Families and beginners want a first camera drone that they can fly in a living room or a sheltered garden from a phone. Large drones frighten them, and toys without a camera are soon put away. We need a mini camera quadcopter that hovers hands-off over an ordinary floor, sends live video to the phone, and lets two owners play a game of tag in the air, with hits registered without contact.

It is stored ready to fly in a shallow box, with the blades in any position. A user swaps a flat battery without tools and flies on. The battery charges inside the craft from any phone charger with a USB micro-B plug (6.85 x 1.8 mm, 5 V, 1 A). Beginners crash, so it must take falls onto hard floors. It is not flown in rain. It carries nothing but its own camera.

It sells as a gift, so factory cost matters more than top speed or long life.

| Item | Target or limit |
|---|---|
| Yearly volume | 200,000 |
| Factory cost, with one battery | at most 30 US dollars |
| Mass, ready to fly | at most 100 g |
| Clear space in the box | 175 x 175 x 45 mm |
| Flight on one charge | 9 minutes |
| Mean electrical power in flight | 20 W |
| Video | 1280 x 720 |
| Radio reach to the phone, in the open | 50 m |
| Air temperature | 0 to 40 °C |
| Fall onto a hard floor, any attitude | 1 m |

# The design

**What the brief comes to in numbers**

1. *Loads.* I aim for 96 g without guards. Each rotor then lifts 0.096 × 9.81 / 4 = 0.235 N in hover. A 1 m fall brings 0.096 × 9.81 × 1 = 0.94 J, which may land on one foot. That governs the structure, because flight loads are tiny.

2. *Energy.* 20 W for 9 minutes is 3.0 Wh, but hover takes more. With a 0.92 Ah cell the craft would weigh 88 g and draw about 7 A, which lasts 0.92 Ah / 7 A = 7.9 minutes. At 99 g, the most that the motors should sustain, it draws 7 A × (99/88)^1.5 = 8.4 A, and 9 minutes take 8.4 A × 0.15 h = 1.26 Ah. One lithium-polymer cell of 1.26 Ah at 3.7 V holds 4.7 Wh, weighs 26.7 g and is 13.7 mm thick.

**Rotors that fit the box**

3. *Size.* The rotor axes stand on an 80.6 mm square and the propellers are 76 mm across. Discs clear each other by about 4.4 mm, and the span over turning blades is 157 mm. Rotors at the box's limit would be about 85 mm. They would cut the ideal hover power by about a tenth, but torque for the same thrust grows with diameter: 1.75 × 85/76 = 2.0 mN m, more than the 1.8 that the motor can sustain. They would also leave the box no slack.

4. *Fixed arms.* The open craft fits the box, so folding arms would add four hinges and four latches for nothing.

5. *Motors.* Cost decides for brushed coreless motors, 8.5 x 20 mm, with the propeller straight on the 1 mm shaft. Each needs one MOSFET; a brushless motor needs a three-phase bridge. I estimate hover at 13,600 rpm and 1.75 mN m, against 1.8 lasting and 4 peak. A margin of 3% is too thin for an estimate, so the hover torque must be measured. At 17,000 rpm thrust is 0.235 × (17/13.6)² = 0.37 N per rotor, 1.6 times the weight, but torque is 2.7 mN m. Full throttle is for bursts. There is no reducer, and the motor's two bronze sleeves carry the shaft.

**One frame that holds everything**

6. *One piece.* Body, battery tray, arms and motor pods are one PC-ABS moulding. Separate arms would need joints exactly where a crash loads them. At this volume, a tool with four slides, one between each two arms, pays.

7. *Arms.* Each arm is two webs, about 2.4 mm thick at mid-height. A window in each saves about 4 g in all (176 mm² × 2.4 mm × 8 = 3.4 cm³). A groove 0.7 mm wide under each web takes one 0.6 mm motor lead and leaves lips of about 0.9 mm.

8. *Motor seat.* Six crush ribs, 8.4 mm across, centre the 8.5 mm can. The bore between them is 8.54 mm at the ledge, and a 120 °C adhesive fills it. The ledge takes the push when a propeller goes on. The can's upper 13 mm stand in the rotor's wash.

**Battery above, sensors below**

9. *Place.* Height and position sensing must see the floor, and cooling air needs an inlet, so the belly is taken. The pack drops into the deck from above, and its lid is the craft's top skin. The thick cell holds the lid 4 mm above the deck. Blades on hubs 6.6 mm high would strike it, so the hubs are 10.6 mm high, and frame and motors stay low. The blades sweep about 2.3 mm above the lid, so the user turns them aside to lift the pack.

10. *Hold.* Two tongues of the tray catch barbs on the case. Their 45° ramps should let go at 10 to 15 N each under two fingernails. A groove in one end of the pack lets it enter one way only.

11. *Current.* Motor pulses are cut at 4.4 A, so the worst draw, with 1.1 A for the electronics, is 4 × 4.4 + 1.1 = 18.7 A. The blade connector carries 24 A, the cell 31 A, and protection trips from 19.5 A.

**A board that is pushed and a board that must not shake**

12. Battery plug, USB socket and power key all push on a board; the gyroscope needs a soft mount. On one soft board, a 5 N push would move it 5 / 0.52 = 10 mm. So there are two. The flight board, with motor switches and sockets, is held to the frame by six screws. The main board, with processor, radio and motion sensors, hangs below on four silicone loops of about 0.13 N/mm each. With 9 g on them it bounces at √(520/0.009) / (2π) = 38 Hz, far below the rotors' 227 Hz in hover and 283 Hz at full throttle. Stops catch it after 0.6 mm.

13. *Heat.* The 1 W processor presses through a soft pad on an aluminium spreader over the belly's vents. At rest it slows as it warms, and is cut off at 70 °C.

**Seeing, tagging and talking**

14. An optical flow sensor, an ultrasonic ranger and a barometer hold position and height. Tag uses an infrared lamp in the nose, with receivers at nose and tail. The 720p camera is fixed: two cheeks of the frame keep it level with 0.04 mm of play, which costs far less than a gimbal. The antenna is stuck to the inside of the plastic wall.

15. *Cables.* Two leads per motor leave the pod by slits, follow the grooves, pass over ears of the belly cover and end in keyed plugs. A slack 30-way flat cable joins the boards; how much it stiffens the dampers must be measured. The ranger's pair makes a spare turn, so that the belly can lie beside the craft while plugged in.

**Making, at 200,000 a year**

- Injection moulded: frame, belly cover, carrier, key, bezel and battery case and lid in PC-ABS (flame-retardant V0 grade round the cell); propellers in PA6; feet in TPE; windows and light pipes in PC. These shapes need draft, and walls near 1 mm.
- Moulded silicone: dampers and ranger sleeve.
- Stamped: heat spreader and shield can.
- Die cut: pad, foams and cell insulator.
- Circuit boards: flight board, main board and the pack's protection board, all 0.8 mm FR4.
- Bought: motors, cell, camera, sensors, connectors, and one size of screw, 1.6 x 5, in all 14 places.

**Assembly**

1. Glue in nose and tail windows; put in key and camera.
2. Press and glue the motors, lay the leads, press in the feet.
3. Screw in the flight board with its dampers; plug in motors and camera.
4. Build carrier, spreader and main board; latch the flat cable; pull the dampers through the carrier's ears and snip their tails; stick the antenna to the wall.
5. Fit the sensor parts and light pipes to the belly, plug in the ranger, and close with four screws.
6. Weld the battery lid to its case, click the pack in, press on the propellers.

Service: pack and propellers come off by hand, and four screws open the belly. The motors are glued, so a worn one means a new frame.

**Check against the brief**

| Target | Verdict |
|---|---|
| 200,000 a year | moulding, stamping and die cutting suit it, but the output isn't shown: cycle times and cavities must be worked out, above all for the frame |
| 30 dollars | not costed; brushed motors, one-piece frame, fixed camera and single screw size serve it, but parts and assembly must be priced before release |
| 100 g | 96 g as drawn, but not yet shown with guards and hook. They may add 3 g, as the motors should sustain 96 × 1.8 / 1.75 = 99 g; both must be weighed and the motors tested at full weight |
| 175 x 175 x 45 mm | 157 x 157 x 43.9 mm as drawn, with blades in any position; to be checked with guards |
| 9 minutes | not shown: at 96 g hover takes about 7 A × (96/88)^1.5 = 8.0 A, and 1.26 Ah / 8.0 A = 9.4 minutes. At 99 g it is 1.26 Ah / 8.4 A = 9.0 minutes, with nothing in reserve for climbs or for charge that the cell can't give. Mass must be saved or the propellers improved, and the time then tested |
| 20 W | missed on estimate: 8.0 A × 3.7 V = 30 W in hover, and 8.4 A × 3.7 V = 31 W at 99 g. 85 mm rotors would save only a tenth, so the buyer must say whether 31 W will do |
| 1280 x 720 | met by the camera, a 720p module; live video at that size on the phone is to be tested |
| 50 m reach | to be tested |
| 0 to 40 °C | to be tested, above all the motors in long climbs and the processor at rest |
| 1 m fall | missed on estimate: on its back the pack will probably unlatch, since 20 N holds about 34 g only up to some 60 g of deceleration. A hook freed by a finger must replace the ramps. The cell fills the case beside them, so it must be worked out where the hook bends and where the finger reaches it, and drop tests must set its strength. All else is to be tested, above all the motor shafts, which the taller hubs bend harder |
| Hands-off hover, tag | to be tested |
| Tool-free battery swap | not shown: the ramps need no tools, but the hook that must replace them isn't in the model yet. Once it is, the force to free it and the pull at the fingernails are to be tested |
| Micro-B charging | the 6.85 x 1.8 mm plug passes the wall opening, which is 7.9 x 2.9 mm. Its hold in the socket, 1.1 mm behind the wall's face, and charging within 1 A are to be tested |

Other trade-offs: the blades are bare, though each pod's tip has a recess for a clip-on guard. Near children they can cut fingers and hurt eyes, so four guards must come fitted, and this need is missed so far. The box leaves (175 − 157) / 2 = 9 mm a side for them, but the motors leave only 99 − 96 = 3 g for all four. A rim of 1.5 x 2.5 mm round two thirds of one rotor takes 0.6 g in polypropylene, so struts that are light and still keep it off the blades must be worked out, or mass saved elsewhere. The vents admit dust and water. Brushes wear. The model still has the ramps instead of the hook, and it lacks the guards.

design.py (build123d, millimetres) builds the pieces and their assembly, and ends with product, the parts list, where each made piece names the folder of its shop programs. Its other words: bodies: what moves as one, the first standing still; joins: how the copies of a body hold; joints: a tree, each at 0 in the pose drawn; stops: copies that meet at the end of a range; followers: pushed along until they touch; cables: drawn only; order: each copy with the way it comes from, and how far; show: about six seconds of the product at work; yearly: how many are made in a year; spec: the ratings, loads, sizes and flows of such a product; drives: what moves each axis; balances: it walks, flies, swims or balances; tolerances: datums, sizes and fits that matter, by piece. Part 1 of 2:

FILE: design.py
"""Mini camera quadcopter: four direct-drive rotors on a one-piece frame. The nose points to -x."""
import functools
from math import asin, atan2, cos, degrees, hypot, radians, sin, sqrt, tan

from build123d import *


DRAFT = 0.6
SHUT_OFF = 3
WALL = 1.0
BASE = (Align.CENTER, Align.CENTER, Align.MIN)

# Rotors
ARM_R = 57
ARMS = {"rear right": 45, "front right": 135, "front left": 225, "rear left": 315}
HANDS = {"rear right": -1, "front right": 1, "front left": -1, "rear left": 1}  # 1: anticlockwise from above
BLADE_ANGLES = {"rear right": -42, "front right": 44, "front left": -44, "rear left": 44}

# Body: its wall is an arc that leans in from the seam to the deck
WALL_ARC = 56
WALL_ARC_CENTRE = (-25, 5.5)
SEAM_Z = 12.6
DECK_Z = 31
CEILING_Z = 29
SHOULDER_Z = 27  # the room beside the tray ends here

# Arms
POD_R = 5.45
POD_Z = 6
ARM_TOP_Z = 19.6  # on the motor's axis
ARM_TOP_SLOPE = 18.5
ARM_BOTTOM_SLOPE = 11
ARM_ROOT = 18
ARM_EDGE = 0.7
WEB = 2.6
WEB_SPLAY = 6.5
WEB_BLEND = 5
FORK_BLEND = 1.5
WINDOW = [(32.5, 25.6), (52.9, 18.7), (52.9, 11.1), (34.6, 14.2)]  # along the arm, height
WINDOW_CORNER = 1.8
WINDOW_EDGE = 0.3
WINDOW_DRAFT = 2
GROOVE = 0.7
GROOVE_DEPTH = 1.9
EAR_END = 32
SLIT_ANGLE = 116
SLIT_Z = 9.4
CATCH = (2.4, 4.2, 0.4)  # oval recess for a guard: width, height, depth
CATCH_Z = 12.2
MOTOR_SEAT_D = 8.4  # over the crush ribs
MOTOR_BORE_D = 8.54  # between them, at the ledge; it leaves room for the adhesive
MOTOR_SEAT_Z = 12.7
LEDGE_D = 6.6
MOTOR_GRIP = 5
CRUSH_RIBS = 6
CRUSH_RIB = 6  # degrees
FOOT_GRIP = 2.4

# Nose and tail
NOSE_X = -31.4
NOSE_Z = 18.3
NOSE = (10, 18)
NOSE_BLEND = 2.5
PANE = (8, 16, 1.15)
PANE_SEAT = 0.85
SPOT_D = 3.8
SPOT_PITCH = 8
CAMERA_Z = NOSE_Z + SPOT_PITCH / 2
EMITTER_Z = NOSE_Z - SPOT_PITCH / 2
CHIN_R = 5.3
CHIN_BLEND = 3
NOSE_INSIDE_X = -29.3
NOSE_POCKET = 7.2
CAMERA = (6, 6)  # side of its square body, length
CAMERA_X = NOSE_INSIDE_X + 0.03  # face of its barrel
CAMERA_PLAY = 0.04  # between the cheeks that keep it level
CAMERA_FOAM = (5, 4, 3)
CAMERA_RIB_X = CAMERA_X + CAMERA[1] + 2.2  # squeezes the foam by a quarter
TAIL_INSIDE_X = 27.2
KEY = (7, 2.6)
KEY_Z = 17.1
SWITCH_TRAVEL = 0.25
KEY_GAP = 0.3  # free travel, so that no tolerance holds the switch down
KEY_TRAVEL = KEY_GAP + SWITCH_TRAVEL
TAIL_PANE = (5, 1.8)
TAIL_PANE_Z = 20.6
RECEIVER_Z = 17
PANE_PLAY = 0.1  # comes off the glued windows
NAIL_RECESS = (10, 1.0)
USB_OPENING = (7.9, 2.9)  # clears a USB micro-B socket
USB_BEVEL = 0.35

# Battery pack and its tray
PACK_R = 23.2
PACK_FLAT = 16.3
PACK_Z = 20.3
PACK_WALL = 1
PACK_PLAY = 0.2
PACK_KEY_R = 1.5  # a groove in one end of the pack takes a rib of the bay, so that it enters one way only
TRAY_Z = 19.2
TRAY_DRAFT = 1
TRAY_WALL = 1.1
TONGUE = 6
TONGUE_Z = 22.4
BARB = 0.45
TONGUE_BACK = PACK_FLAT + BARB + 0.2 + WALL
LID_Z = DECK_Z + 4  # the cell is thicker than the bay is deep
LID_RIM = 0.8
LID_SHOULDER = (20, 2.4)  # over the cell's corners: radius, height
LID_RISE = 3.7  # leaves the cell a tenth of its thickness to swell
WELD_BEAD = (0.5, 0.35)  # energy director on the case's rim: width, height
CELL = (30, 31, 13.7)
CELL_TAB_X = 8
PACK_BOARD = (26, 9.4)
PACK_BOARD_Y = 15.9
INSULATOR = (11.6, 8.6, 0.25)
BLADE = (0.5, 2, 4.4)
BLADE_PITCH = 2.5
POLES = 5  # two for plus, the thermistor, two for minus
BLADE_PLUG = (14, 3.4, 1.2)
BLADE_SOCKET = (13.6, 3.2, 4.6)
SOCKET_NOSE = 12.4  # stands in the case's floor, which locates it
SOCKET_PLAY = 0.05

# Belly
BELLY_Z = 6.6
BELLY_FLAT_R = 24.2  # where the bowl's cone would meet the flat
BELLY_ROUND = 9
BELLY_CREASE = 0.25  # the flat cuts the round by so much, and so ends in a crease
KEEL_BLEND = 2
BELLY_R = 29.35
BELLY_TOP_Z = 13.3
VENTS = 36
VENT_RADII = (11.2, 18.9)
VENT_WIDTHS = (1.1, 2.2)
EYE_R = 17.75  # lamps and sensor holes, in the four blind slots
EYE_D = 2
PORT_Z = 5.6
PORT_D = 10.4
PORT_SWELL_R = 9
COLLAR_D = 12.2
COLLAR_Z = (6.8, 9.6)
RANGER_D = 9.8
SLEEVE_SQUEEZE = 0.25  # on each of its two diameters
BEZEL_Z = 5.2
MESH_D = 8.1
BELLY_SCREW_R = 27.8
BELLY_SCREW_Z = 12.3
SCREW_RECESS_D = 4.2

# Screws: one size throughout
SCREW_D = 1.6
SCREW_L = 5
SCREW_HEAD = (3, 1.5)
PILOT_D = 1.3
CLEAR_D = 1.9
BOSS_D = 3.6

# Boards, carrier and dampers
BOARD_T = 0.8
FLIGHT_Z = 18.1  # underside of the flight board
FLIGHT_R = 28
SIDE_SCREWS = [(x, 7.4) for x in (-20.2, 20.2)]
PLUG_SCREWS = [(x, y) for x in (-7, 7) for y in (-24.7, 24.7)]  # beside the battery plug and the USB socket
FLIGHT_SCREWS = SIDE_SCREWS + PLUG_SCREWS
FLEX_WINDOW = (3, 8.4)  # passes the camera's plug
FLEX_WINDOW_X = -19.1
MAIN_Z = 13.4  # underside of the main board
MAIN_R = 21.3
MAIN_SCREW_R = 18.9
MAIN_SCREW_ANGLES = (40, 140, 220, 315)  # uneven, so that board and spreader fit one way
CARRIER_Z = 9.9
CARRIER_R = 22.7
DAMPER_R = 24.6
DAMPER_ANGLES = (30, 150, 210, 330)
DAMPER_NECK = 2.4
DAMPER_LOOP = (5, 3.5, 2.4)  # width, height, depth
DAMPER_WALL = 0.7
DAMPER_TAIL = (1.3, 5)  # by which a head is pulled through its hole: diameter, length
DAMPER_STUB = 0.8  # what is left of the lower tail once it is snipped
CARRIER_EAR = 1.2
SWAY = 0.6  # so far the carrier sinks before its bosses meet the belly, or rises before its posts meet the flight board
SPREADER_T = 0.61
SPREADER_TOP_Z = CARRIER_Z + WALL + SPREADER_T
SPREADER_HOLE = 14.6
SPREADER_BAY = (14.5, 6)  # for the ranger's plug: reach from the middle, width
SPREADER_EYE = 4.6
SENSOR_NOTCH = 6.6
PAD = (8, 9, 1.2)  # squeezed by a quarter
BAROMETER_FOAM = (5.2, 1.5)  # squeezed by a third
PROCESSOR = (10, 10, 1)
SHIELD = (12, 12, 1.7)
SHIELD_T = 0.3
SHIELD_VENT = 1.2
SHIELD_VENT_PITCH = 5
MOTOR_PLUG = (4.4, 3.8, 2.1)
MOTOR_POLES = 2.2  # their pitch
RANGER_PLUG = (3.2, 3.3, 1.35)
RIBBON_WAYS = 30
USB_Z = FLIGHT_Z - 1.25
BATTERY_PLUG_Y = PACK_BOARD_Y + BOARD_T + BLADE_SOCKET[1] / 2

# Parts on the boards: x, y, turn, side (1 on top, -1 underneath); at turn 0 a mouth faces -y
FLIGHT_PARTS = {
    "usb": (0, -25.4, 0, -1),
    "switch": (24.1 - KEY_GAP, 0, 90, -1),
    "battery": (0, BATTERY_PLUG_Y, 0, 1),
    "emitter": (-23, 0, 270, -1),
    "nose receiver": (-27, 0, 270, -1),
    "tail receiver": (23.8, 0, 90, 1),
    "ribbon": (0, -2, 0, -1),
    "camera": (-13.6, 0, 90, -1),
    "rear right": (12.6, 19.7, 180, -1),
    "front right": (-12.6, 19.7, 180, -1),
    "front left": (-12.6, -19.7, 0, -1),
    "rear left": (12.6, -19.7, 0, -1),
}
MAIN_PARTS = {
    "processor": (11, 0, 0, -1),
    "flow": (0, -EYE_R, 0, -1),
    "barometer": (0, 17.4, 0, -1),
    "ranger": (-11.4, 0, 90, -1),
    "ribbon": (0, -11.8, 0, 1),
    "shield": (0, 11.6, 0, 1),
    "antenna": (9.8, 12.4, 0, 1),
}

# Motor, propeller and foot
MOTOR_D = 8.5
MOTOR_L = 20
MOTOR_TOP_Z = MOTOR_SEAT_Z + MOTOR_L
SHAFT_D = 1
SHAFT_OUT = 5
MOTOR_TUBE = (2.6, 1.9, 14)  # outside, inside, length
SLEEVE_L = 1.8
COMMUTATOR_D = 1.8
HUB_D = 4.7
HUB_H = 10.6  # lifts the blades over the battery lid
HUB_Z = MOTOR_TOP_Z + 0.6
HUB_BORE = 1.08
HUB_GRIP = 0.93  # between the bore's three flats, which bite the shaft and let the air out
HUB_RECESS = (3.3, 0.3)  # clears the motor's bearing boss
HUB_PARTING = 7
HUB_CORE = (1.4, 1.6, 4.6)  # hollow in the hub's top, which keeps its walls even: width at the floor, at the mouth, depth
# radius; leading edge across and high; trailing edge across and high; thickness
BLADE_ROWS = [(1, 1.6, 7.7, -1.7, 6.6, 1.3), (7, 2.9, 8.0, -3.4, 6.3, 1.0), (13, 3.8, 8.2, -4.4, 6.1, 0.85), (19, 4.3, 8.3, -4.8, 6.1, 0.8),
              (25, 4.3, 8.4, -4.6, 6.2, 0.75), (31.5, 3.8, 8.3, -3.9, 6.4, 0.7), (38, 3, 8.1, -3, 6.8, 0.7)]
BLADE_EDGE = 0.4
BLADE_CAMBER = 0.04
FOOT_D = 8.9
FOOT_RIM_D = 9.7
FOOT_FLARE = 25  # degrees round the dome, from which it runs straight out to its rim
FOOT_SEAT_D = 8.4
FOOT_SPIGOT = MOTOR_SEAT_Z - WALL - POD_Z - 0.1  # reaches the pod's ledge, which takes a hard landing


def polar(r, angle):
    return r * cos(radians(angle)), r * sin(radians(angle))


def wall_r(z, inset=0):
    return WALL_ARC_CENTRE[0] + sqrt((WALL_ARC - inset) ** 2 - (z - WALL_ARC_CENTRE[1]) ** 2)


def under_z(r):
    """Height of the frame's underside, a cone that falls from the seam to the pods."""
    return SEAM_Z - (r - wall_r(SEAM_Z)) * tan(radians(ARM_BOTTOM_SLOPE))


def top_z(r):
    """Height of the arms' tops, likewise a cone."""
    return ARM_TOP_Z + (ARM_R - r) * tan(radians(ARM_TOP_SLOPE))


def web_y(x, inset=0):
    """Half the arm's width at x along it, that far inside the web's outer face."""
    return (POD_R - inset) / cos(radians(WEB_SPLAY)) + (ARM_R - x) * tan(radians(WEB_SPLAY))


def on_arm(angle, x, y):
    return polar(hypot(x, y), angle + degrees(atan2(y, x)))


def downward(z):
    return Plane((0, 0, z), x_dir=(1, 0, 0), z_dir=(0, 0, -1))


def facing(angle, distance, z=0):
    """An upright plane that far out from the middle, looking back at it; its y is the height."""
    return Plane((*polar(distance, angle), z), x_dir=(*polar(1, angle - 90), 0), z_dir=(*polar(-1, angle), 0))


def turned(points):
    """A half section (radius, height) for revolving about z."""
    with BuildSketch(Plane.XZ) as section:
        with BuildLine():
            Polyline(*points, close=True)
        make_face()
    return section.sketch


# ---------------------------------------------------------------- frame

def hull(inset=0, top=DECK_Z):
    bottom = POD_Z - 1
    with BuildPart() as body:
        with BuildSketch(Plane.XZ):
            with BuildLine():
                arc = ThreePointArc(*[(wall_r(z, inset), z) for z in (bottom, NOSE_Z, top)])
                Polyline(arc @ 1, (0, top), (0, bottom), arc @ 0)
            make_face()
        revolve(axis=Axis.Z)
    return body.part


def arm_outline(inset=0):
    x, y = polar(POD_R - inset, 90 - WEB_SPLAY)
    with BuildSketch() as outline:
        with BuildLine():
            Polyline((ARM_R + x, y), (ARM_ROOT, web_y(ARM_ROOT, inset)), (ARM_ROOT, -web_y(ARM_ROOT, inset)), (ARM_R + x, -y))
            ThreePointArc((ARM_R + x, -y), (ARM_R + POD_R - inset, 0), (ARM_R + x, y))
        make_face()
    return outline.sketch


def fork_outline(inset):
    """The opening between an arm's two webs."""
    start = ARM_ROOT - 2
    with BuildSketch() as outline:
        Polygon((start, -web_y(start, inset)), (ARM_R, -web_y(ARM_R, inset)), (ARM_R, web_y(ARM_R, inset)), (start, web_y(start, inset)), align=None)
    return outline.sketch


def arm():
    height = DECK_Z + 2 - POD_Z
    lean = tan(radians(DRAFT))
    with BuildPart() as body:
        with BuildSketch(Plane.XY.offset(POD_Z)):
            add(arm_outline())
        extrude(amount=height, taper=DRAFT)
        with BuildPart(mode=Mode.SUBTRACT):
            with BuildSketch(downward(POD_Z + height + 1)):
                add(fork_outline(WEB - (height + 1) * lean))
            extrude(amount=height + 2, taper=DRAFT)
            with BuildSketch(Plane.XY.offset(POD_Z - 2)):
                with Locations((ARM_R, 0)):
                    Circle(POD_R + 2 * lean)
            extrude(amount=height + 4, taper=DRAFT, mode=Mode.SUBTRACT)
    return body.part


def arms():
    """The four arms, blended into a core that lies just under the body's skin."""
    off_arm = lambda edge: abs(abs((edge @ 0.5).X) - abs((edge @ 0.5).Y)) / sqrt(2)
    root_edges = lambda edges, y: [e for e in edges if e.bounding_box().size.Z > 15 and hypot((e @ 0.5).X, (e @ 0.5).Y) < 32 and abs(off_arm(e) - y) < 0.6]
    with BuildPart() as star:
        add(hull(0.03, DECK_Z + 3))
        with PolarLocations(0, 4, 45):
            add(arm())
        revolve(turned([(0, top_z(0)), (ARM_R + 9, top_z(ARM_R + 9)), (ARM_R + 9, 45), (0, 45)]), Axis.Z, mode=Mode.SUBTRACT)
        fillet(root_edges(star.edges(), web_y(28)), WEB_BLEND)
        fillet(root_edges(star.edges(), web_y(28, WEB)), FORK_BLEND)
        top = star.faces().filter_by(GeomType.CONE).sort_by(lambda face: face.bounding_box().max.Z)[-1]
        fillet(top.outer_wire().edges(), ARM_EDGE)
        split(bisect_by=Plane.XY.offset(DECK_Z - 0.4), keep=Keep.BOTTOM)
    return star.part


def chin_outline():
    """Seen from the front: the seam dips round the lower end of the nose."""
    with BuildSketch() as outline:
        with Locations((0, SEAM_Z + 0.3)):
            Rectangle(22, 2, align=(Align.CENTER, Align.MIN))
        with Locations((0, EMITTER_Z)):
            Circle(CHIN_R)
            Rectangle(22, CHIN_R + 1, align=(Align.CENTER, Align.MIN), mode=Mode.SUBTRACT)
        fillet([v for v in outline.vertices() if abs(v.X) < CHIN_R and abs(v.Y - SEAM_Z - 0.3) < 0.01], CHIN_BLEND)
    return outline.sketch


def underside(lift=0, reach=80):
    """All that lies under the frame's lower edge."""
    with BuildPart() as room:
        with BuildSketch(Plane.XZ):
            Polygon((0, -15), (reach, -15), (reach, under_z(reach) + lift), (BELLY_FLAT_R, under_z(BELLY_FLAT_R) + lift), (0, under_z(BELLY_FLAT_R) + lift), align=None)
        revolve(axis=Axis.Z)
    return room.part


@functools.cache
def frame_skin():
    with BuildPart() as skin:
        add(hull())
        with BuildSketch(Plane.YZ.offset(-20)):
            with Locations((0, NOSE_Z)):
                SlotOverall(NOSE[1], NOSE[0], rotation=90)
        extrude(amount=-16)
        fillet(skin.edges(Select.NEW), NOSE_BLEND)
        split(bisect_by=Plane.YZ.offset(NOSE_X))
        add(arms())
        with BuildPart(mode=Mode.SUBTRACT):
            add(underside())
            with BuildSketch(Plane.YZ.offset(-20)):
                add(chin_outline())
            extrude(amount=-12, mode=Mode.SUBTRACT)
        with BuildSketch(Plane.XY.offset(POD_Z)):  # the pods reach below the webs
            with Locations(*[Rot(0, 0, angle) * Pos(ARM_R, 0) * Rot(0, 0, 180) for angle in ARMS.values()]):
                Circle(POD_R)
        extrude(amount=3, taper=DRAFT)
    return skin.part


def pack_outline(grow=0, keyed=True):
    with BuildSketch() as outline:
        Circle(PACK_R + grow)
        Rectangle(2 * (PACK_FLAT + grow), 3 * PACK_R, mode=Mode.INTERSECT)
        fillet(outline.vertices().filter_by(lambda v: abs(v.Y) > 1), 1.5 + grow)
        if keyed:
            with Locations((0, -PACK_R)):
                Circle(PACK_KEY_R - grow, mode=Mode.SUBTRACT)
    return outline.sketch


def pack_opening(grow=0):
    """The pack's outline, for the planes that face downward."""
    with BuildSketch() as outline:
        add(pack_outline(grow), rotation=180)
    return outline.sketch


def camera_pocket():
    """Two cheeks that keep the camera's square body level, and a back wall with a ramp for its foam"""
    top, low, back_low = CAMERA_Z + CAMERA[0] / 2, CAMERA_Z - CAMERA[0] / 2, CAMERA_Z - 1.8
    lean, inside = tan(radians(0.5)), (CAMERA[0] + CAMERA_PLAY) / 2
    cheek = lambda z: inside + (top - z) * lean
    back = lambda z: CAMERA_RIB_X + (CAMERA_Z - z) * lean
    with BuildPart() as walls:
        with BuildSketch(Plane.YZ.offset(NOSE_INSIDE_X - 0.5)):
            Polygon((cheek(DECK_Z), DECK_Z), (cheek(low + 0.6), low + 0.6), (cheek(low) + 0.35, low), (cheek(low) + 0.35 + WALL, low), (cheek(low) + 0.5 + WALL, DECK_Z), align=None)
            mirror(about=Plane.YZ)
        extrude(amount=CAMERA_RIB_X + 2 * WALL - NOSE_INSIDE_X)
        with BuildSketch(Plane.XZ):
            Polygon((back(DECK_Z), DECK_Z), (back(back_low + 0.9), back_low + 0.9), (back(back_low) + 0.45, back_low), (CAMERA_RIB_X + 2 * WALL, back_low), (CAMERA_RIB_X + 2 * WALL, DECK_Z), align=None)
        extrude(amount=inside + WALL / 2, both=True)
        split(bisect_by=Plane((back(back_low) + 0.45 + WALL, 0, low), z_dir=(-1, 0, 2 * lean)))
    return walls.part


def frame_room():
    """The room under the deck, with the tray, bosses, ribs and seats standing in it"""
    with BuildPart() as room:
        add(hull(WALL, CEILING_Z))
        with Locations((0, 0, SHOULDER_Z)):
            Box(2 * PACK_FLAT + 2, 70, 5, align=BASE, mode=Mode.SUBTRACT)
        with BuildSketch(Plane.XY.offset(POD_Z)):  # pocket for camera and infrared parts
            with Locations((NOSE_INSIDE_X + 2, 0)):
                Rectangle(8, NOSE_POCKET + 0.34)
        pocket = extrude(amount=25, taper=DRAFT, mode=Mode.PRIVATE)
        with BuildSketch(Plane.YZ.offset(-20)):
            with Locations((0, CAMERA_Z)):
                Circle(NOSE_POCKET / 2 + 0.15)
                Rectangle(NOSE_POCKET + 2, 20, align=(Align.CENTER, Align.MAX))
        add(pocket & extrude(amount=-12, mode=Mode.PRIVATE))
        split(bisect_by=Plane((NOSE_INSIDE_X, 0, CAMERA_Z), z_dir=(cos(radians(DRAFT)), 0, -sin(radians(DRAFT)))))
        with BuildSketch(downward(DECK_Z)):  # tray
            add(pack_outline(PACK_PLAY + TRAY_WALL, keyed=False))
        extrude(amount=DECK_Z - TRAY_Z, taper=TRAY_DRAFT, mode=Mode.SUBTRACT)
        with BuildSketch(downward(DECK_Z)):  # backs of the tongues
            Rectangle(2 * TONGUE_BACK, TONGUE + 1.6)
        extrude(amount=DECK_Z - TONGUE_Z + 0.5, taper=TRAY_DRAFT, mode=Mode.SUBTRACT)
        with BuildSketch(downward(DECK_Z)):  # bosses of the flight board
            with Locations(*[(x - x / abs(x), -y) for x, y in SIDE_SCREWS]):
                SlotCenterToCenter(2, BOSS_D + 0.2)
            with Locations(*[Rot(0, 0, degrees(atan2(y, x))) * Pos(hypot(x, y) + 1, 0) for x, y in PLUG_SCREWS]):
                SlotCenterToCenter(2, BOSS_D)
        extrude(amount=DECK_Z - FLIGHT_Z - BOARD_T, taper=DRAFT, mode=Mode.SUBTRACT)
        add(camera_pocket(), mode=Mode.SUBTRACT)
        with BuildSketch(downward(DECK_Z)):  # bosses of the belly
            with PolarLocations(BELLY_SCREW_R + 1, 4, 45):
                SlotCenterToCenter(2, BOSS_D + 0.4)
        extrude(amount=DECK_Z - BELLY_TOP_Z, taper=DRAFT, mode=Mode.SUBTRACT)
        with BuildSketch(downward(DECK_Z)):  # flat seat for key and tail window
            with Locations((TAIL_INSIDE_X + 2.9, 0)):
                Rectangle(6, 10)
        extrude(amount=DECK_Z - KEY_Z + KEY[1] / 2 + 0.2 + WALL, taper=DRAFT, mode=Mode.SUBTRACT)
    return room.part


def lead_way(inset=0):
    """Plan of one arm's two lead grooves, which open out at the root to take the belly's ears."""
    lip, body_r = (WEB - GROOVE) / 2 + inset, wall_r(SEAM_Z + GROOVE_DEPTH)
    with BuildSketch() as fork:
        add(fork_outline(WEB - lip))
        Circle(body_r - lip, mode=Mode.SUBTRACT)
        fillet(fork.vertices().filter_by(lambda v: v.X < ARM_R - 1 and abs(v.Y) > 1), FORK_BLEND + lip)
    with BuildSketch() as way:
        add(arm_outline(lip))
        Circle(body_r - lip)
        fillet(way.vertices().filter_by(lambda v: 20 < v.X < 40 and abs(v.Y) > 1), WEB_BLEND + lip)
        add(fork.sketch, mode=Mode.SUBTRACT)
        with BuildSketch(mode=Mode.INTERSECT):
            for side in (1, -1):
                Polygon((24.5, side * (11.6 - inset)), (ARM_R - 2 - inset, side * (11.6 - inset)), (ARM_R - 2 - inset, side * 3), (40, side * 3), (33, side * (5.6 + inset)), (26.5, side * (5.6 + inset)), align=None)
    return way.sketch


def web_plane(hand, depth):
    """A plane that far inside one of the two webs beside the tail, leaning as the nearer of its faces does."""
    lean = tan(radians(DRAFT if depth < WEB / 2 else -DRAFT))
    return Plane((*on_arm(-hand * 45, 40, hand * web_y(40, depth)), POD_Z), z_dir=(*polar(1, hand * (45 - WEB_SPLAY)), lean))


def window_pin(hand, grow, depth):
    reach = 50
    spots = [(on_arm(-hand * 45, x, hand * web_y(x)), z) for x, z in WINDOW]
    with BuildPart() as pin:
        with BuildSketch(facing(0, reach)) as mouth:
            Polygon(*[(-y, z) for (x, y), z in spots][::hand], align=None)
            fillet(mouth.vertices(), WINDOW_CORNER)
            offset(amount=grow + (reach - 35) * tan(radians(WINDOW_DRAFT)))
        extrude(amount=reach - 20, taper=WINDOW_DRAFT)
        split(bisect_by=web_plane(hand, depth))
    return pin.part


def window_bevel(hand, *stages):
    """stages: for each end how much wider than the window it is, and how far inside the web."""
    with BuildPart() as bevel:
        loft([window_pin(hand, grow, depth).faces().filter_by(web_plane(hand, depth))[0] for grow, depth in stages], ruled=True)
    return bevel.part


@functools.cache
def web_window(hand):
    """The core that forms a web's window and bevels its outer edge: it slides out between two arms."""
    outside = (WINDOW_EDGE + 0.1, -0.1)
    with BuildPart() as core:
        add([window_pin(hand, *outside), window_bevel(hand, outside, (-0.1, WINDOW_EDGE + 0.1)), window_pin(hand, 0, WEB + 0.3)])
    return core.part


def wall_openings(side):
    """What the slide on that side forms in the body's wall: tail 0, nose 180, left 270."""
    with BuildPart() as core:
        if side == 270:
            with BuildSketch(facing(side, wall_r(USB_Z) + 1, USB_Z)):
                RectangleRounded(USB_OPENING[0] + 0.06, USB_OPENING[1] + 0.06, 0.6)
            extrude(amount=3, taper=1)
            lean = degrees(asin((USB_Z - WALL_ARC_CENTRE[1]) / WALL_ARC))
            with BuildSketch(facing(side, wall_r(USB_Z) + 0.05, USB_Z).rotated((-lean, 0, 0))):
                RectangleRounded(*[size + 2 * USB_BEVEL for size in USB_OPENING], 0.6 + USB_BEVEL)
            extrude(amount=2 * USB_BEVEL, taper=35)
        if side == 0:
            for (w, h), z, play in ((KEY, KEY_Z, 0.36), (TAIL_PANE, TAIL_PANE_Z, 0.2)):
                with BuildSketch(facing(side, TAIL_INSIDE_X + 4, z)):
                    SlotOverall(w + play, h + play)
                extrude(amount=4.3, taper=DRAFT)
        if side == 180:
            with BuildSketch(facing(side, 0.5 - NOSE_X, NOSE_Z)):
                SlotOverall(PANE[1] + 0.16, PANE[0] + 0.16, rotation=90)
            extrude(amount=0.5 + PANE_SEAT, taper=1)
            with BuildSketch(facing(side, -NOSE_X)):
                with Locations((0, CAMERA_Z)):
                    Circle(SPOT_D / 2)
                with Locations((0, (EMITTER_Z + RECEIVER_Z) / 2)):  # for the infrared parts
                    SlotCenterToCenter(RECEIVER_Z - EMITTER_Z, SPOT_D, rotation=90)
            extrude(amount=NOSE_INSIDE_X - NOSE_X + 0.3, taper=1)
    return core.part


def catch_core(angle):
    """The oval at a pod's tip. Two slides meet in it, so its flanks slope by more than 45 degrees"""
    with BuildPart() as core:
        with BuildSketch(facing(angle, ARM_R + POD_R, CATCH_Z)):
            SlotOverall(CATCH[1] + 0.4, CATCH[0] + 0.4, rotation=90)
        extrude(amount=0.1 + CATCH[2], taper=48)
    return core.part


def detent_opening():
    """Frees a tongue in each flat wall of the tray; the pack's barbs click in under it"""
    top, low, lean = CEILING_Z - 0.2, TRAY_Z - 0.5, tan(radians(SHUT_OFF))
    tip, root = TONGUE / 2, TONGUE / 2 + (top - TONGUE_Z) * lean
    slit, mouth = root + 1, root + 1 + (top - low) * lean
    with BuildPart() as core:
        with BuildSketch(facing(0, TONGUE_BACK + 0.2)):
            Polygon((-mouth, low), (mouth, low), (slit, top), (root, top), (tip, TONGUE_Z), (-tip, TONGUE_Z), (-root, top), (-slit, top), align=None)
        extrude(amount=3)
        split(bisect_by=Plane((PACK_FLAT, 0, top), z_dir=(1, 0, -lean)))
        mirror(about=Plane.YZ)
    return core.part


def barb_way():
    """A channel down each tongue: the pack's barbs pass the stiff deck freely, and bend the tongues by their tips alone"""
    floor, mouth, ramp_z = PACK_FLAT + BARB, DECK_Z + 0.5, TONGUE_Z + 0.4
    with BuildPart() as way:
        with BuildSketch(Plane.XZ):
            Polygon((PACK_FLAT, ramp_z), (floor + 0.02, ramp_z + 1.3), (floor + 0.1, mouth), (PACK_FLAT, mouth), align=None)
        extrude(amount=TONGUE / 2 + 0.7, both=True)
        mirror(about=Plane.YZ)
    return way.part


def pod_bore():
    """A straight band that grips the foot, a ledge, and a close seat in which crush ribs centre the motor and adhesive holds it"""
    foot, ledge, motor, seat = FOOT_SEAT_D / 2, LEDGE_D / 2, MOTOR_SEAT_D / 2, MOTOR_BORE_D / 2
    roof, top = MOTOR_SEAT_Z - WALL, MOTOR_SEAT_Z + MOTOR_GRIP
    with BuildPart() as bore:
        revolve(turned([(0, POD_Z - 1), (foot, POD_Z - 1), (foot, POD_Z + FOOT_GRIP), (foot - 0.15, roof), (ledge + 0.1, roof), (ledge, MOTOR_SEAT_Z),
                        (seat, MOTOR_SEAT_Z), (seat + MOTOR_GRIP * tan(radians(DRAFT)), top), (seat + 0.35, top + 5), (0, top + 5)]), Axis.Z)
        rib = revolve(turned([(motor, MOTOR_SEAT_Z), (motor + 0.5, MOTOR_SEAT_Z), (motor + 0.5, top + 0.9), (motor, top)]), Axis.Z, CRUSH_RIB, mode=Mode.PRIVATE)
        with PolarLocations(0, CRUSH_RIBS, (360 / CRUSH_RIBS - CRUSH_RIB) / 2):
            add(rib, mode=Mode.SUBTRACT)
    return bore.part


@functools.cache
def frame_shell():
    """The frame with all that is drawn along z."""
    with BuildPart() as frame:
        add(frame_skin())
        add(frame_room(), mode=Mode.SUBTRACT)
        with BuildSketch(downward(DECK_Z)):  # battery bay
            add(pack_opening(PACK_PLAY))
        extrude(amount=DECK_Z - PACK_Z, taper=TRAY_DRAFT, mode=Mode.SUBTRACT)
        add([detent_opening(), barb_way()], mode=Mode.SUBTRACT)
        with BuildSketch(Plane.XY.offset(TRAY_Z)):  # windows for the battery plug and for the mark of the pack's sprue
            with Locations((0, BATTERY_PLUG_Y)):
                RectangleRounded(BLADE_PLUG[0] + 1, BLADE_PLUG[1] + 0.8, 0.5)
            Circle(2.5)
        extrude(amount=PACK_Z - TRAY_Z + 0.1, mode=Mode.SUBTRACT)
        with BuildSketch(downward(DECK_Z)):  # two fingernail recesses under the lid's rim, so that the pack is lifted straight
            with PolarLocations(wall_r(DECK_Z) + 0.5, 2):
                RectangleRounded(6, NAIL_RECESS[0], 2)
        extrude(amount=NAIL_RECESS[1], taper=20, mode=Mode.SUBTRACT)
        with BuildPart(mode=Mode.SUBTRACT):  # lead grooves
            with BuildSketch(Plane.XY.offset(POD_Z)):
                with PolarLocations(0, 4, 45):
                    add(lead_way())
            extrude(amount=SEAM_Z)
            add(underside(GROOVE_DEPTH), mode=Mode.INTERSECT)
        with PolarLocations(ARM_R, 4, 45):
            add(pod_bore(), mode=Mode.SUBTRACT)
        breaks = [window_bevel(hand, (-0.1, WEB - 0.2), (0.35, WEB + 0.05)) for hand in (1, -1)]  # the windows' inner edges are broken
        with PolarLocations(0, 4):
            add(breaks, mode=Mode.SUBTRACT)
        with BuildSketch(Plane.XY.offset(POD_Z - 0.5)):  # slits for the leads
            with Locations(*[Rot(0, 0, angle) * Pos(ARM_R, 0) * Rot(0, 0, side * SLIT_ANGLE) * Pos(POD_R - 0.85, 0) for angle in ARMS.values() for side in (1, -1)]):
                Rectangle(1.95, GROOVE + 0.1)
        extrude(amount=SLIT_Z - POD_Z + 0.5, taper=1, mode=Mode.SUBTRACT)
        with Locations(*[(x, y, FLIGHT_Z + BOARD_T) for x, y in FLIGHT_SCREWS], *[(*polar(BELLY_SCREW_R, a), BELLY_TOP_Z) for a in ARMS.values()]):
            Cone(PILOT_D / 2 + 0.04, PILOT_D / 2 - 0.04, SCREW_L, align=BASE, mode=Mode.SUBTRACT)
    return frame.part


@functools.cache
def make_frame():
    with BuildPart() as frame:
        add(frame_shell())
        add([Rot(0, 0, side) * web_window(hand) for side in (0, 90, 180, 270) for hand in (1, -1)], mode=Mode.SUBTRACT)
        add([wall_openings(side) for side in (0, 180, 270)], mode=Mode.SUBTRACT)
        add([catch_core(angle) for angle in ARMS.values()], mode=Mode.SUBTRACT)
    return frame.part


# ---------------------------------------------------------------- belly

def bowl(inset=0, top=BELLY_TOP_Z):
    flat_r, rim_r, floor = BELLY_FLAT_R - BELLY_CREASE - inset * tan(radians(22.5)), BELLY_R - inset, BELLY_Z - BELLY_CREASE + inset
    with BuildPart() as body:
        with BuildSketch(Plane.XZ) as profile:
            Polygon((0, floor), (flat_r, floor), (rim_r, floor + rim_r - flat_r), (rim_r, top), (0, top), align=None)
            fillet(profile.vertices().filter_by(lambda v: abs(v.X - flat_r) < 0.01), BELLY_ROUND - inset)
            with Locations((0, BELLY_Z + inset)):
                Rectangle(2 * BELLY_R, 1, align=(Align.CENTER, Align.MAX), mode=Mode.SUBTRACT)
        revolve(axis=Axis.Z)
        with BuildSketch(Plane.YZ.offset(-20)):  # keel behind the chin
            with Locations((0, EMITTER_Z)):
                Circle(CHIN_R - inset)
            with Locations((0, top)):
                Rectangle(20, 10, align=(Align.CENTER, Align.MIN), mode=Mode.SUBTRACT)
        extrude(amount=-11)
        fillet(body.edges().filter_by(GeomType.BSPLINE), KEEL_BLEND + inset)
    return body.part


def vent_outline():
    (r0, r1), (w0, w1) = VENT_RADII, VENT_WIDTHS
    a, b = r0 + w0 / 2, r1 - w1 / 2
    lean = (w1 - w0) / 2 / (b - a)
    dx, dy = -lean, sqrt(1 - lean ** 2)
    with BuildSketch() as outline:
        with BuildLine():
            inner = ThreePointArc((a + dx * w0 / 2, dy * w0 / 2), (r0, 0), (a + dx * w0 / 2, -dy * w0 / 2))
            outer = ThreePointArc((b + dx * w1 / 2, -dy * w1 / 2), (r1, 0), (b + dx * w1 / 2, dy * w1 / 2))
            Line(inner @ 1, outer @ 0)
            Line(outer @ 1, inner @ 0)
        make_face()
    return outline.sketch


@functools.cache
def make_belly_cover():
    floor = BELLY_Z + WALL
    with BuildPart() as belly:
        add(bowl())
        with BuildPart(mode=Mode.INTERSECT):
            Cylinder(BELLY_R + 0.02, 20, align=BASE)
            split(bisect_by=Plane.YZ.offset(NOSE_INSIDE_X + 0.3))
        with BuildSketch(downward(BELLY_TOP_Z)):  # ears that close the lead grooves
            with PolarLocations(0, 4, 45):
                add(lead_way(0.12))
            Circle(EAR_END, mode=Mode.INTERSECT)
            Circle(BELLY_R - 0.5, mode=Mode.SUBTRACT)
        extrude(amount=WALL - 0.05)
        with BuildPart(mode=Mode.SUBTRACT):
            add(bowl(WALL, BELLY_TOP_Z + 0.5))
            with BuildSketch(Plane.XY.offset(BELLY_Z)):  # walls round the screw recesses
                with PolarLocations(BELLY_SCREW_R, 4, 45):
                    Circle(SCREW_RECESS_D / 2 + WALL + 0.1)
            extrude(amount=10, taper=1, mode=Mode.SUBTRACT)
        with BuildSketch(Plane.XY.offset(BELLY_Z)):
            with PolarLocations(BELLY_SCREW_R, 4, 45):
                Circle(SCREW_RECESS_D / 2 + 0.1)
        extrude(amount=BELLY_SCREW_Z - BELLY_Z, taper=1, mode=Mode.SUBTRACT)
        with BuildSketch(Plane.XZ):  # swelling and collar round the ranger's port
            with BuildLine():
                swell = ThreePointArc((PORT_SWELL_R, BELLY_Z), (7.2, BELLY_Z - 0.25), (PORT_D / 2 + 0.4, PORT_Z))
                Polyline(swell @ 1, (0, PORT_Z), (0, COLLAR_Z[1]), (COLLAR_D / 2 + WALL, COLLAR_Z[1]), (COLLAR_D / 2 + WALL + 0.1, floor), swell @ 0)
            make_face()
        revolve(axis=Axis.Z)
        Cylinder(PORT_D / 2, 20, align=BASE, mode=Mode.SUBTRACT)
        with Locations((0, 0, COLLAR_Z[0])):
            Cylinder(COLLAR_D / 2, 5, align=BASE, mode=Mode.SUBTRACT)
        with BuildSketch(Plane.XY.offset(floor)):  # backs of the blind slots
            with PolarLocations(15.1, 4):
                RectangleRounded(9.2, 4, 1)
        extrude(amount=0.6)
        with BuildSketch(Plane.XY.offset(BELLY_Z)):
            with Locations(*[Rot(0, 0, k * 360 / VENTS) for k in range(VENTS) if k % (VENTS // 4)]):
                add(vent_outline())
        extrude(amount=WALL + 0.7, mode=Mode.SUBTRACT)
        with BuildSketch(Plane.XY.offset(BELLY_Z)):
            with PolarLocations(0, 4):
                add(vent_outline())
        extrude(amount=0.6, mode=Mode.SUBTRACT)
        with PolarLocations(EYE_R, 4):
            Cylinder(EYE_D / 2, 10, align=BASE, mode=Mode.SUBTRACT)
        with PolarLocations(BELLY_SCREW_R, 4, 45):
            Cylinder(CLEAR_D / 2, 20, align=BASE, mode=Mode.SUBTRACT)
    return belly.part


def make_sensor_bezel():
    r, flange, seat = PORT_D / 2 - 0.15, COLLAR_D / 2 - 0.4, COLLAR_Z[0] - BEZEL_Z
    with BuildPart() as bezel:
        revolve(turned([(MESH_D / 2 + 0.05, 0), (r - 0.25, 0), (r, 0.25), (r, seat), (flange, seat), (flange, seat + 0.9), (3.6, seat + 0.9), (3.6, 0.3), (MESH_D / 2 + 0.05, 0.3)]), Axis.Z)
    return bezel.part


def make_sensor_mesh():
    pitch, opening = 0.7, 0.42
    with BuildPart() as mesh:
        with BuildSketch():
            Circle(MESH_D / 2)
            with Locations(*[p for p in GridLocations(pitch, pitch, 11, 11) if p.position.length < MESH_D / 2 - 0.45]):
                Rectangle(opening, opening, mode=Mode.SUBTRACT)
        extrude(amount=0.25)
    return mesh.part


def make_ranger_sleeve():
    r, bore = (COLLAR_D + SLEEVE_SQUEEZE) / 2, (RANGER_D - SLEEVE_SQUEEZE) / 2
    with BuildPart() as sleeve:
        revolve(turned([(4.1, 0), (r - 0.4, 0), (r, 0.4), (r, 4.2), (5.2, 4.2), (bore, 3.8), (bore, 0.6), (4.1, 0.6)]), Axis.Z)
    return sleeve.part


def make_ranger():
    with BuildPart() as can:
        Cylinder(RANGER_D / 2, 4, align=BASE)
        chamfer(can.edges().group_by(Axis.Z)[0], 0.3)
        with Locations((-2, 0.8, 4), (-2, -0.8, 4)):
            Box(1.4, 0.8, 0.2, align=BASE)
    return can.part


def make_light_pipe():
    r = EYE_D / 2 - 0.1
    with BuildPart() as pipe:
        revolve(turned([(0, -1.6), (r - 0.3, -1.6), (r, -1.3), (r, 0), (1.5, 0), (1.5, 1), (1, 1), (0.9, 3.8), (0, 3.8)]), Axis.Z)
    return pipe.part


# ---------------------------------------------------------------- rotors

def blade_edges(row, hand):
    x, lead_y, lead_z, trail_y, trail_z, _ = row
    lead, trail = Vector(x, hand * lead_y, lead_z), Vector(x, hand * trail_y, trail_z)
    return lead, (lead + trail) / 2 + Vector(0, 0, BLADE_CAMBER * (lead - trail).length), trail


def blade_section(row, hand):
    lead, middle, trail = blade_edges(row, hand)
    edge, half = Vector(0, 0, BLADE_EDGE / 2), Vector(0, 0, row[5] / 2)
    with BuildLine() as outline:
        ThreePointArc(lead + edge, middle + half, trail + edge)
        Line(trail + edge, trail - edge)
        ThreePointArc(trail - edge, middle - half, lead - edge)
        Line(lead - edge, lead + edge)
    return Face(outline.wire())


def propeller(hand):
    r, lean = HUB_D / 2, tan(radians(DRAFT))
    with BuildPart() as prop:
        revolve(turned([(0, 0), (r - HUB_PARTING * lean, 0), (r, HUB_PARTING), (r - (HUB_H - HUB_PARTING) * lean, HUB_H), (0, HUB_H)]), Axis.Z)
        fillet(prop.edges().filter_by(GeomType.CIRCLE).group_by(Axis.Z)[-1], 0.5)
        blade = loft([blade_section(row, hand) for row in BLADE_ROWS], mode=Mode.PRIVATE)
        with PolarLocations(0, 2):
            add(blade)
        depth = MOTOR_TOP_Z + SHAFT_OUT - HUB_Z
        with BuildSketch():
            Circle(HUB_BORE / 2)
            RegularPolygon(HUB_GRIP / 2, 3, major_radius=False, mode=Mode.INTERSECT)
        extrude(amount=depth, mode=Mode.SUBTRACT)
        recess, step = HUB_RECESS[0] / 2, HUB_RECESS[1]
        revolve(turned([(0, 0), (recess, 0), (recess - 0.1, step), (0.8, step), (0.4, step + 0.5), (0, step + 0.5)]), Axis.Z, mode=Mode.SUBTRACT)
        with Locations((0, 0, HUB_H - HUB_CORE[2])):
            Cone(HUB_CORE[0] / 2, HUB_CORE[1] / 2, HUB_CORE[2], align=BASE, mode=Mode.SUBTRACT)
    return prop.part


def make_clockwise_propeller():
    return propeller(-1)


def make_anticlockwise_propeller():
    return propeller(1)


def make_foot():
    r, barb = FOOT_SEAT_D / 2 + 0.12, FOOT_SEAT_D / 2 + 0.22
    with BuildPart() as foot:
        with BuildSketch(Plane.XZ):
            with BuildLine():
                dome = EllipticalCenterArc((0, 0), FOOT_D / 2, POD_Z, start_angle=-90, arc_size=90 - FOOT_FLARE)
                Polyline(dome @ 1, (FOOT_RIM_D / 2, -0.3), (FOOT_RIM_D / 2, 0), (0, 0), dome @ 0)
            make_face()
        revolve(axis=Axis.Z)
        revolve(turned([(0, 0), (r, 0), (r, 0.6), (barb, 0.8), (r, 1.5), (r, FOOT_GRIP), (r - 0.4, FOOT_SPIGOT), (0, FOOT_SPIGOT)]), Axis.Z)
        revolve(turned([(0, -3.6), (1.4, -3.6), (2.7, -1), (2.9, FOOT_SPIGOT), (0, FOOT_SPIGOT)]), Axis.Z, mode=Mode.SUBTRACT)
        with Locations(*[Rot(0, 0, side * SLIT_ANGLE) * Pos(3.6, 0, 1.6) for side in (1, -1)]):  # notches for the leads
            Box(3, 1.6, FOOT_SPIGOT, align=BASE, mode=Mode.SUBTRACT)
    return foot.part


# The bought motor, in its parts
def make_motor_can():
    r, (tube, bore, length) = MOTOR_D / 2, MOTOR_TUBE
    with BuildPart() as can:
        revolve(turned([(r, -MOTOR_L), (r, 0), (1.5, 0), (1.5, 0.4), (bore / 2, 0.4), (bore / 2, -length), (tube / 2, -length), (tube / 2, -0.6), (r - 0.35, -0.6), (r - 0.35, -MOTOR_L)]), Axis.Z)
        fillet(can.edges().filter_by(GeomType.CIRCLE).filter_by(lambda e: abs(e.radius - r) < 0.01).sort_by(Axis.Z)[-1], 0.7)
    return can.part


def ring(outside, inside, low, high):
    with BuildPart() as part:
        revolve(turned([(inside / 2, low), (outside / 2, low), (outside / 2, high), (inside / 2, high)]), Axis.Z)
    return part.part


def make_motor_magnet():
    return ring(6.3, MOTOR_TUBE[0], -13.5, -1)


def make_motor_bearing():
    return ring(MOTOR_TUBE[1], SHAFT_D + 0.03, 0, SLEEVE_L)


def make_motor_shaft():
    with BuildPart() as shaft:
        with Locations((0, 0, 1.2 - MOTOR_L)):
            Cylinder(SHAFT_D / 2, MOTOR_L - 1.2 + SHAFT_OUT, align=BASE)
        chamfer(shaft.edges().group_by(Axis.Z)[-1], 0.1)
    return shaft.part


def make_motor_winding():
    return ring(7.4, 6.6, -16, -1.2)


def make_motor_commutator():
    r, top = SHAFT_D / 2, -MOTOR_TUBE[2] - 0.05
    with BuildPart() as disc:  # coil disc with its thrust collar above and the commutator below
        revolve(turned([(r, top), (1.1, top), (1.1, -15), (3.3, -15), (3.3, -16), (COMMUTATOR_D / 2, -16), (COMMUTATOR_D / 2, -18.4), (r, -18.4)]), Axis.Z)
    return disc.part


def make_motor_end_cap():
    r = MOTOR_D / 2 - 0.35
    with BuildPart() as cap:
        revolve(turned([(0, -MOTOR_L), (r, -MOTOR_L), (r, -16.6), (3.1, -16.6), (3.1, 1 - MOTOR_L), (0, 1 - MOTOR_L)]), Axis.Z)
    return cap.part


def make_motor_brush():
    with BuildPart() as brush:
        with Locations((-0.7, COMMUTATOR_D / 2 + 0.06, -17.9)):
            Box(3.2, 0.12, 0.9, align=BASE)
        with Locations((-2.2, COMMUTATOR_D / 2 + 0.26, 1 - MOTOR_L)):
            Box(0.7, 0.5, 2, align=BASE)
    return brush.part


# ---------------------------------------------------------------- battery pack

CELL_Z = PACK_Z + PACK_WALL


def make_battery_case():
    height = LID_Z - PACK_Z
    barb_z = TONGUE_Z - PACK_Z - 0.25  # the tongues stay on the ramps, and press the pack down
    with BuildPart() as case:
        with BuildSketch(downward(height)):
            add(pack_opening())
        extrude(amount=height, taper=DRAFT)
        chamfer(case.faces().sort_by(Axis.Z)[0].edges(), 0.4)
        flat = PACK_FLAT - 0.1
        for side in (0, 180):
            with BuildSketch(Plane.XZ.rotated((0, 0, side))):
                Polygon((flat - 0.3, 0.6), (flat, 0.6), (flat + BARB + 0.1, barb_z - 0.3), (flat + BARB + 0.1, barb_z - 0.1), (flat - 0.3, barb_z + BARB + 0.3), align=None)
            extrude(amount=TONGUE / 2 - 0.5, both=True)
        with BuildPart(mode=Mode.SUBTRACT):
            with BuildSketch(downward(height)):
                add(pack_opening(-PACK_WALL))
            extrude(amount=height - PACK_WALL, taper=DRAFT)
            with BuildSketch(Plane.XY):
                with Locations(*[(x, -CELL[1] / 2 - 4.3) for x in (-6, 6)]):  # ribs at the cell's far end
                    Rectangle(1.1, 8)
                end, front, back = PACK_BOARD[0] / 2 + 0.1, CELL[1] / 2 + 0.2, PACK_BOARD_Y + BOARD_T + 0.1
                for side in (1, -1):  # seats for the ends of the pack board
                    corners = [(end, front), (PACK_FLAT, front), (PACK_FLAT, back + 3), (end - 1, back + 3), (end - 1, back), (end, back)]
                    Polygon(*[(side * x, y) for x, y in corners][::side], align=None)
            extrude(amount=height - 3, taper=DRAFT, mode=Mode.SUBTRACT)
        with BuildSketch():  # window for the socket's nose
            with Locations((0, BATTERY_PLUG_Y)):
                Rectangle(SOCKET_NOSE + 2 * SOCKET_PLAY, BLADE_SOCKET[1] + 2 * SOCKET_PLAY)
        extrude(amount=PACK_WALL, mode=Mode.SUBTRACT)
    return case.part


def moulded_battery_case():
    """The case before it is welded. Its rim carries the energy director, which melts into a film across the seam"""
    (width, height), tip = WELD_BEAD, 0.06
    rim, flank = LID_Z - PACK_Z - (width + tip) / 2 * height / PACK_WALL, degrees(atan2((width - tip) / 2, height))
    with BuildPart() as case:
        add(make_battery_case())
        split(bisect_by=Plane.XY.offset(rim), keep=Keep.BOTTOM)
        with BuildPart():
            with BuildSketch(Plane.XY.offset(rim)):
                add(pack_outline((width - PACK_WALL) / 2))
            extrude(amount=height, taper=flank)
            with BuildSketch(downward(rim + height)):
                add(pack_opening(-(PACK_WALL + tip) / 2))
            extrude(amount=height, taper=flank, mode=Mode.SUBTRACT)
    return case.part


def crown(inset=0):
    r = wall_r(DECK_Z)
    with BuildSketch(Plane.XZ) as section:
        with BuildLine():
            top = TangentArc((0, LID_RISE - inset), (LID_SHOULDER[0], LID_SHOULDER[1] - inset), tangent=(1, 0))
            edge = TangentArc(top @ 1, (r, LID_RIM - inset), tangent=top % 1)
            Polyline(edge @ 1, (r, -inset), (0, -inset), top @ 0)
        make_face()
        if not inset:
            fillet(section.vertices().filter_by(lambda v: v.X > r - 0.1 and v.Y > 0.1), 0.8)
    return section.sketch


def make_battery_lid():
    root, socket_top = LID_SHOULDER[1] - 0.7, CELL_Z + BLADE_SOCKET[2] + SOCKET_PLAY - LID_Z
    with BuildPart() as lid:
        revolve(crown(), Axis.Z)
        with BuildPart(mode=Mode.SUBTRACT):  # hollow, but for the wall that meets the case's rim
            revolve(crown(WALL), Axis.Z)
            with BuildSketch():
                Circle(PACK_R - PACK_WALL - 0.3)
                with Locations((0, -PACK_R)):
                    Circle(PACK_KEY_R + PACK_WALL + 0.3, mode=Mode.SUBTRACT)
                with GridLocations(2 * PACK_FLAT - PACK_WALL, 1, 2, 1):
                    Rectangle(PACK_WALL, 60, mode=Mode.SUBTRACT)
            extrude(amount=LID_RISE, mode=Mode.INTERSECT)
        with BuildSketch(downward(root)):  # spigots that find the case
            Circle(PACK_R - PACK_WALL - 0.1)
            Circle(PACK_R - PACK_WALL - 1.1, mode=Mode.SUBTRACT)
            Rectangle(16, 60, mode=Mode.INTERSECT)
            with Locations((0, PACK_R)):
                Circle(PACK_KEY_R + PACK_WALL + 0.1, mode=Mode.SUBTRACT)
        extrude(amount=root + 1)
        with BuildSketch(downward(root)):  # two ribs on the socket take the push of the blades
            with Locations(*[(x, -BATTERY_PLUG_Y - 1.4) for x in (-4.5, 4.5)]):
                Rectangle(1.1, 3)
        extrude(amount=root - socket_top, taper=DRAFT)
    return lid.part


def make_cell():
    with BuildPart() as cell:
        Box(*CELL, align=BASE)
        fillet(cell.edges().filter_by(Axis.Y), 2.5)
        with Locations(*[(x, (CELL[1] / 2 + PACK_BOARD_Y) / 2, 4.5) for x in (-CELL_TAB_X, CELL_TAB_X)]):  # folded nickel tabs
            Box(4, PACK_BOARD_Y - CELL[1] / 2, 3.5, align=BASE)
    return cell.part


def pack_board_outline():
    with BuildSketch() as outline:
        RectangleRounded(*PACK_BOARD, 0.6)
    return outline.sketch


def make_pack_board():
    with BuildPart() as board:
        extrude(pack_board_outline(), amount=BOARD_T)
    return board.part


def make_cell_insulator():
    with BuildPart() as film:
        with BuildSketch():
            RectangleRounded(INSULATOR[0], INSULATOR[1], 0.5)
        extrude(amount=INSULATOR[2])
    return film.part

def make_battery_socket():  # z = 0 on the case's floor
    nose = PACK_WALL - 0.05
    with BuildPart() as socket:
        Box(*BLADE_SOCKET, align=BASE)
        with Locations((0, 0, -nose)):
            Box(SOCKET_NOSE, BLADE_SOCKET[1], nose, align=BASE)
        chamfer(socket.edges().group_by(Axis.Z)[0], 0.1)
        with BuildSketch(Plane.XY.offset(-nose)):
            with GridLocations(BLADE_PITCH, 1, POLES, 1):
                Rectangle(BLADE[0], BLADE[1] + 0.3)
        extrude(amount=BLADE[2] + 0.5, mode=Mode.SUBTRACT)
        with BuildSketch(Plane.XY.offset(-nose)):  # funnels
            with GridLocations(BLADE_PITCH, 1, POLES, 1):
                Rectangle(BLADE[0] + 0.8, BLADE[1] + 0.8)
        extrude(amount=0.8, taper=28, mode=Mode.SUBTRACT)
    return socket.part


def make_battery_plug():
    with BuildPart() as plug:
        Box(*BLADE_PLUG, align=BASE)
        with Locations((0, 0, BLADE_PLUG[2])):
            with GridLocations(BLADE_PITCH, 1, POLES, 1):
                Box(*BLADE, align=BASE)
        chamfer(plug.edges().group_by(Axis.Z)[-1].filter_by(Axis.X), 0.4)
        chamfer(plug.edges().group_by(Axis.Z)[-1].filter_by(Axis.Y), 0.15)
    return plug.part


# ---------------------------------------------------------------- nose and tail

def make_nose_window():
    with BuildPart() as pane:
        with BuildSketch():
            SlotOverall(PANE[1] - PANE_PLAY, PANE[0] - PANE_PLAY, rotation=90)
        extrude(amount=PANE[2], taper=1)
        fillet(pane.faces().sort_by(Axis.Z)[-1].edges(), 0.3)
        with BuildSketch(downward(PANE[2])):  # polished spots over camera and emitter
            with GridLocations(1, SPOT_PITCH, 1, 2):
                Circle(SPOT_D / 2)
        extrude(amount=0.08, taper=30, mode=Mode.SUBTRACT)
    return pane.part


def button(size, length, wings):
    with BuildPart() as part:
        with BuildSketch():
            SlotOverall(*size)
        extrude(amount=length, taper=DRAFT)
        fillet(part.faces().sort_by(Axis.Z)[-1].edges(), 0.3)
        with BuildSketch():
            RectangleRounded(size[0] + 2 * wings, size[1] + 0.1, 0.4)
        extrude(amount=-WALL)
    return part.part


def make_power_key():  # ends its stroke flush, so the wall takes a hard push
    return button(KEY, wall_r(KEY_Z) + KEY_TRAVEL + 0.05 - TAIL_INSIDE_X, 1)


def make_tail_window():  # black to the eye, clear to infrared
    return button([size - PANE_PLAY for size in TAIL_PANE], wall_r(TAIL_PANE_Z) - TAIL_INSIDE_X, 0.9)


def make_camera():  # looks along +z; its barrel's face is z = 0
    with BuildPart() as camera:
        revolve(turned([(0, 0.4), (1.1, 0.4), (1.3, 0.6), (SPOT_D / 2 - 0.12, 0.6), (SPOT_D / 2 - 0.12, 0), (2.7, 0), (2.7, -3.3), (0, -3.3)]), Axis.Z)
        with Locations((0, 0, -CAMERA[1])):
            Box(CAMERA[0], CAMERA[0], 2.7, align=BASE)
    return camera.part


def make_camera_foam():
    with BuildPart() as foam:
        with BuildSketch():
            RectangleRounded(*CAMERA_FOAM[:2], 0.5)
        extrude(amount=CAMERA_FOAM[2])
    return foam.part


def make_antenna():  # a flex strip on the inside of the wall
    heights, span = (14.2, 15.9, 17.6), 30
    with BuildPart() as strip:
        with BuildSketch(Plane.XZ.rotated((0, 0, -span / 2))):
            with BuildLine():
                back, front = (ThreePointArc(*[(wall_r(z, WALL + inset), z) for z in heights]) for inset in (0.02, 0.27))
                Line(back @ 0, front @ 0)
                Line(back @ 1, front @ 1)
            make_face()
        revolve(axis=Axis.Z, revolution_arc=span)
    return strip.part


# ---------------------------------------------------------------- boards and their mounts

DAMPER_SPOTS = [polar(DAMPER_R, a) for a in DAMPER_ANGLES]
MAIN_SCREWS = [polar(MAIN_SCREW_R, a) for a in MAIN_SCREW_ANGLES]


def flight_board_outline():
    with BuildSketch() as outline:
        Circle(FLIGHT_R)
        with Locations((-25, 0)):
            Rectangle(8, NOSE_POCKET - 0.6)
        with Locations((TAIL_INSIDE_X - WALL - KEY_TRAVEL - 0.15, 0)):
            Rectangle(5, 30, align=(Align.MIN, Align.CENTER), mode=Mode.SUBTRACT)
        with PolarLocations(BELLY_SCREW_R, 4, 45):
            Circle(BOSS_D / 2 + 0.6, mode=Mode.SUBTRACT)
        fillet(outline.vertices(), 0.6)
        with Locations((FLEX_WINDOW_X, 0)):
            RectangleRounded(*FLEX_WINDOW, 0.6, mode=Mode.SUBTRACT)
    return outline.sketch


def make_flight_board():
    with BuildPart() as board:
        extrude(flight_board_outline(), amount=BOARD_T)
        with Locations(*FLIGHT_SCREWS):
            Hole(CLEAR_D / 2)
        with Locations(*DAMPER_SPOTS):
            Hole(DAMPER_NECK / 2)
    return board.part


def main_board_outline():
    with BuildSketch() as outline:
        Circle(MAIN_R)
    return outline.sketch


def make_main_board():
    with BuildPart() as board:
        extrude(main_board_outline(), amount=BOARD_T)
        with Locations(*MAIN_SCREWS):
            Hole(CLEAR_D / 2)
    return board.part


def make_carrier():
    top, inside = MAIN_Z - CARRIER_Z, CARRIER_R - WALL
    with BuildPart() as carrier:
        revolve(turned([(inside - 1.3, 0), (CARRIER_R - 0.1, 0), (CARRIER_R, top), (inside, top), (inside - 0.1, WALL), (inside - 1.3, WALL)]), Axis.Z)
        with BuildSketch(Plane.XY.offset(top)):  # ears for the dampers
            with Locations(*[Rot(0, 0, a) * Pos(DAMPER_R - 1.5, 0) for a in DAMPER_ANGLES]):
                SlotCenterToCenter(3, 5)
            Circle(inside + 0.3, mode=Mode.SUBTRACT)
            with Locations(*DAMPER_SPOTS):
                Circle(DAMPER_NECK / 2, mode=Mode.SUBTRACT)
        extrude(amount=-CARRIER_EAR)
        with Locations(*[(x, y, top - 0.25) for x, y in DAMPER_SPOTS]):  # lead-ins for their heads
            Cone(DAMPER_NECK / 2, DAMPER_NECK / 2 + 0.25, 0.25, align=BASE, mode=Mode.SUBTRACT)
        with BuildSketch(Plane.XY.offset(top)):  # posts that stop the carrier in a crash, before the boards' parts meet
            with Locations(*[Rot(0, 0, a) * Pos(CARRIER_R - WALL / 2, 0) for a in MAIN_SCREW_ANGLES]):
                Rectangle(WALL - 0.06, 1.6)
        extrude(amount=FLIGHT_Z - MAIN_Z - SWAY, taper=DRAFT)
        with BuildSketch(Plane.XY):  # bosses under the main board, tied to the rim
            with Locations(*[Rot(0, 0, a) * Pos(MAIN_SCREW_R, 0) for a in MAIN_SCREW_ANGLES]):
                Circle(BOSS_D / 2)
                Rectangle(inside + 0.4 - MAIN_SCREW_R, 1.2, align=(Align.MIN, Align.CENTER))
        extrude(amount=top, taper=DRAFT)
        with BuildSketch(Plane.XY):
            with Locations(*MAIN_SCREWS):
                Circle(BOSS_D / 2 - 0.1)
        extrude(amount=BELLY_Z + WALL + SWAY - CARRIER_Z)
        with Locations(*MAIN_SCREWS):
            Hole(PILOT_D / 2)
    return carrier.part


def make_damper():
    """A soft loop with a barbed head and a pull tail at each end; z = 0 on the carrier
    In 30 Shore A it gives 0.13 N/mm: the 9 g carrier bounces at 38 Hz and rocks at 41 and 71 Hz, far under the rotors' 200 to 283 Hz."""
    span, neck, r, tail = FLIGHT_Z - MAIN_Z, DAMPER_NECK / 2, 1.8, DAMPER_TAIL[0] / 2
    width, height, depth = DAMPER_LOOP
    with BuildPart() as damper:
        with BuildSketch(Plane.XZ):
            with Locations((0, span / 2)):
                SlotOverall(width, height)
                SlotOverall(width - 2 * DAMPER_WALL, height - 2 * DAMPER_WALL, mode=Mode.SUBTRACT)
        extrude(amount=depth / 2, both=True)
        for seat_z, way, plate, length in ((0, -1, CARRIER_EAR, DAMPER_STUB), (span, 1, BOARD_T, DAMPER_TAIL[1])):
            head = [(0, -1), (1, -1), (1, -0.65), (r, -0.35), (r, 0), (neck, 0), (neck, plate), (r - 0.15, plate), (r - 0.15, plate + 0.3), (tail, plate + 1.2),
                    (tail, plate + 1.2 + length), (0, plate + 1.2 + length)]
            revolve(turned([(x, seat_z + way * z) for x, z in head]), Axis.Z)
    return damper.part


def spreader_notches():
    """Open notches in the spreader's rim: angle, radius of the round end's centre, width."""
    return [(a, MAIN_SCREW_R, BOSS_D + 0.5) for a in MAIN_SCREW_ANGLES] + [(270, EYE_R - 0.6, SENSOR_NOTCH)]


def spreader_opening():
    with BuildSketch() as opening:  # for the ranger and its plug
        Circle(SPREADER_HOLE / 2)
        RectangleRounded(*SPREADER_BAY, 1, align=(Align.MAX, Align.CENTER))
    return opening.sketch
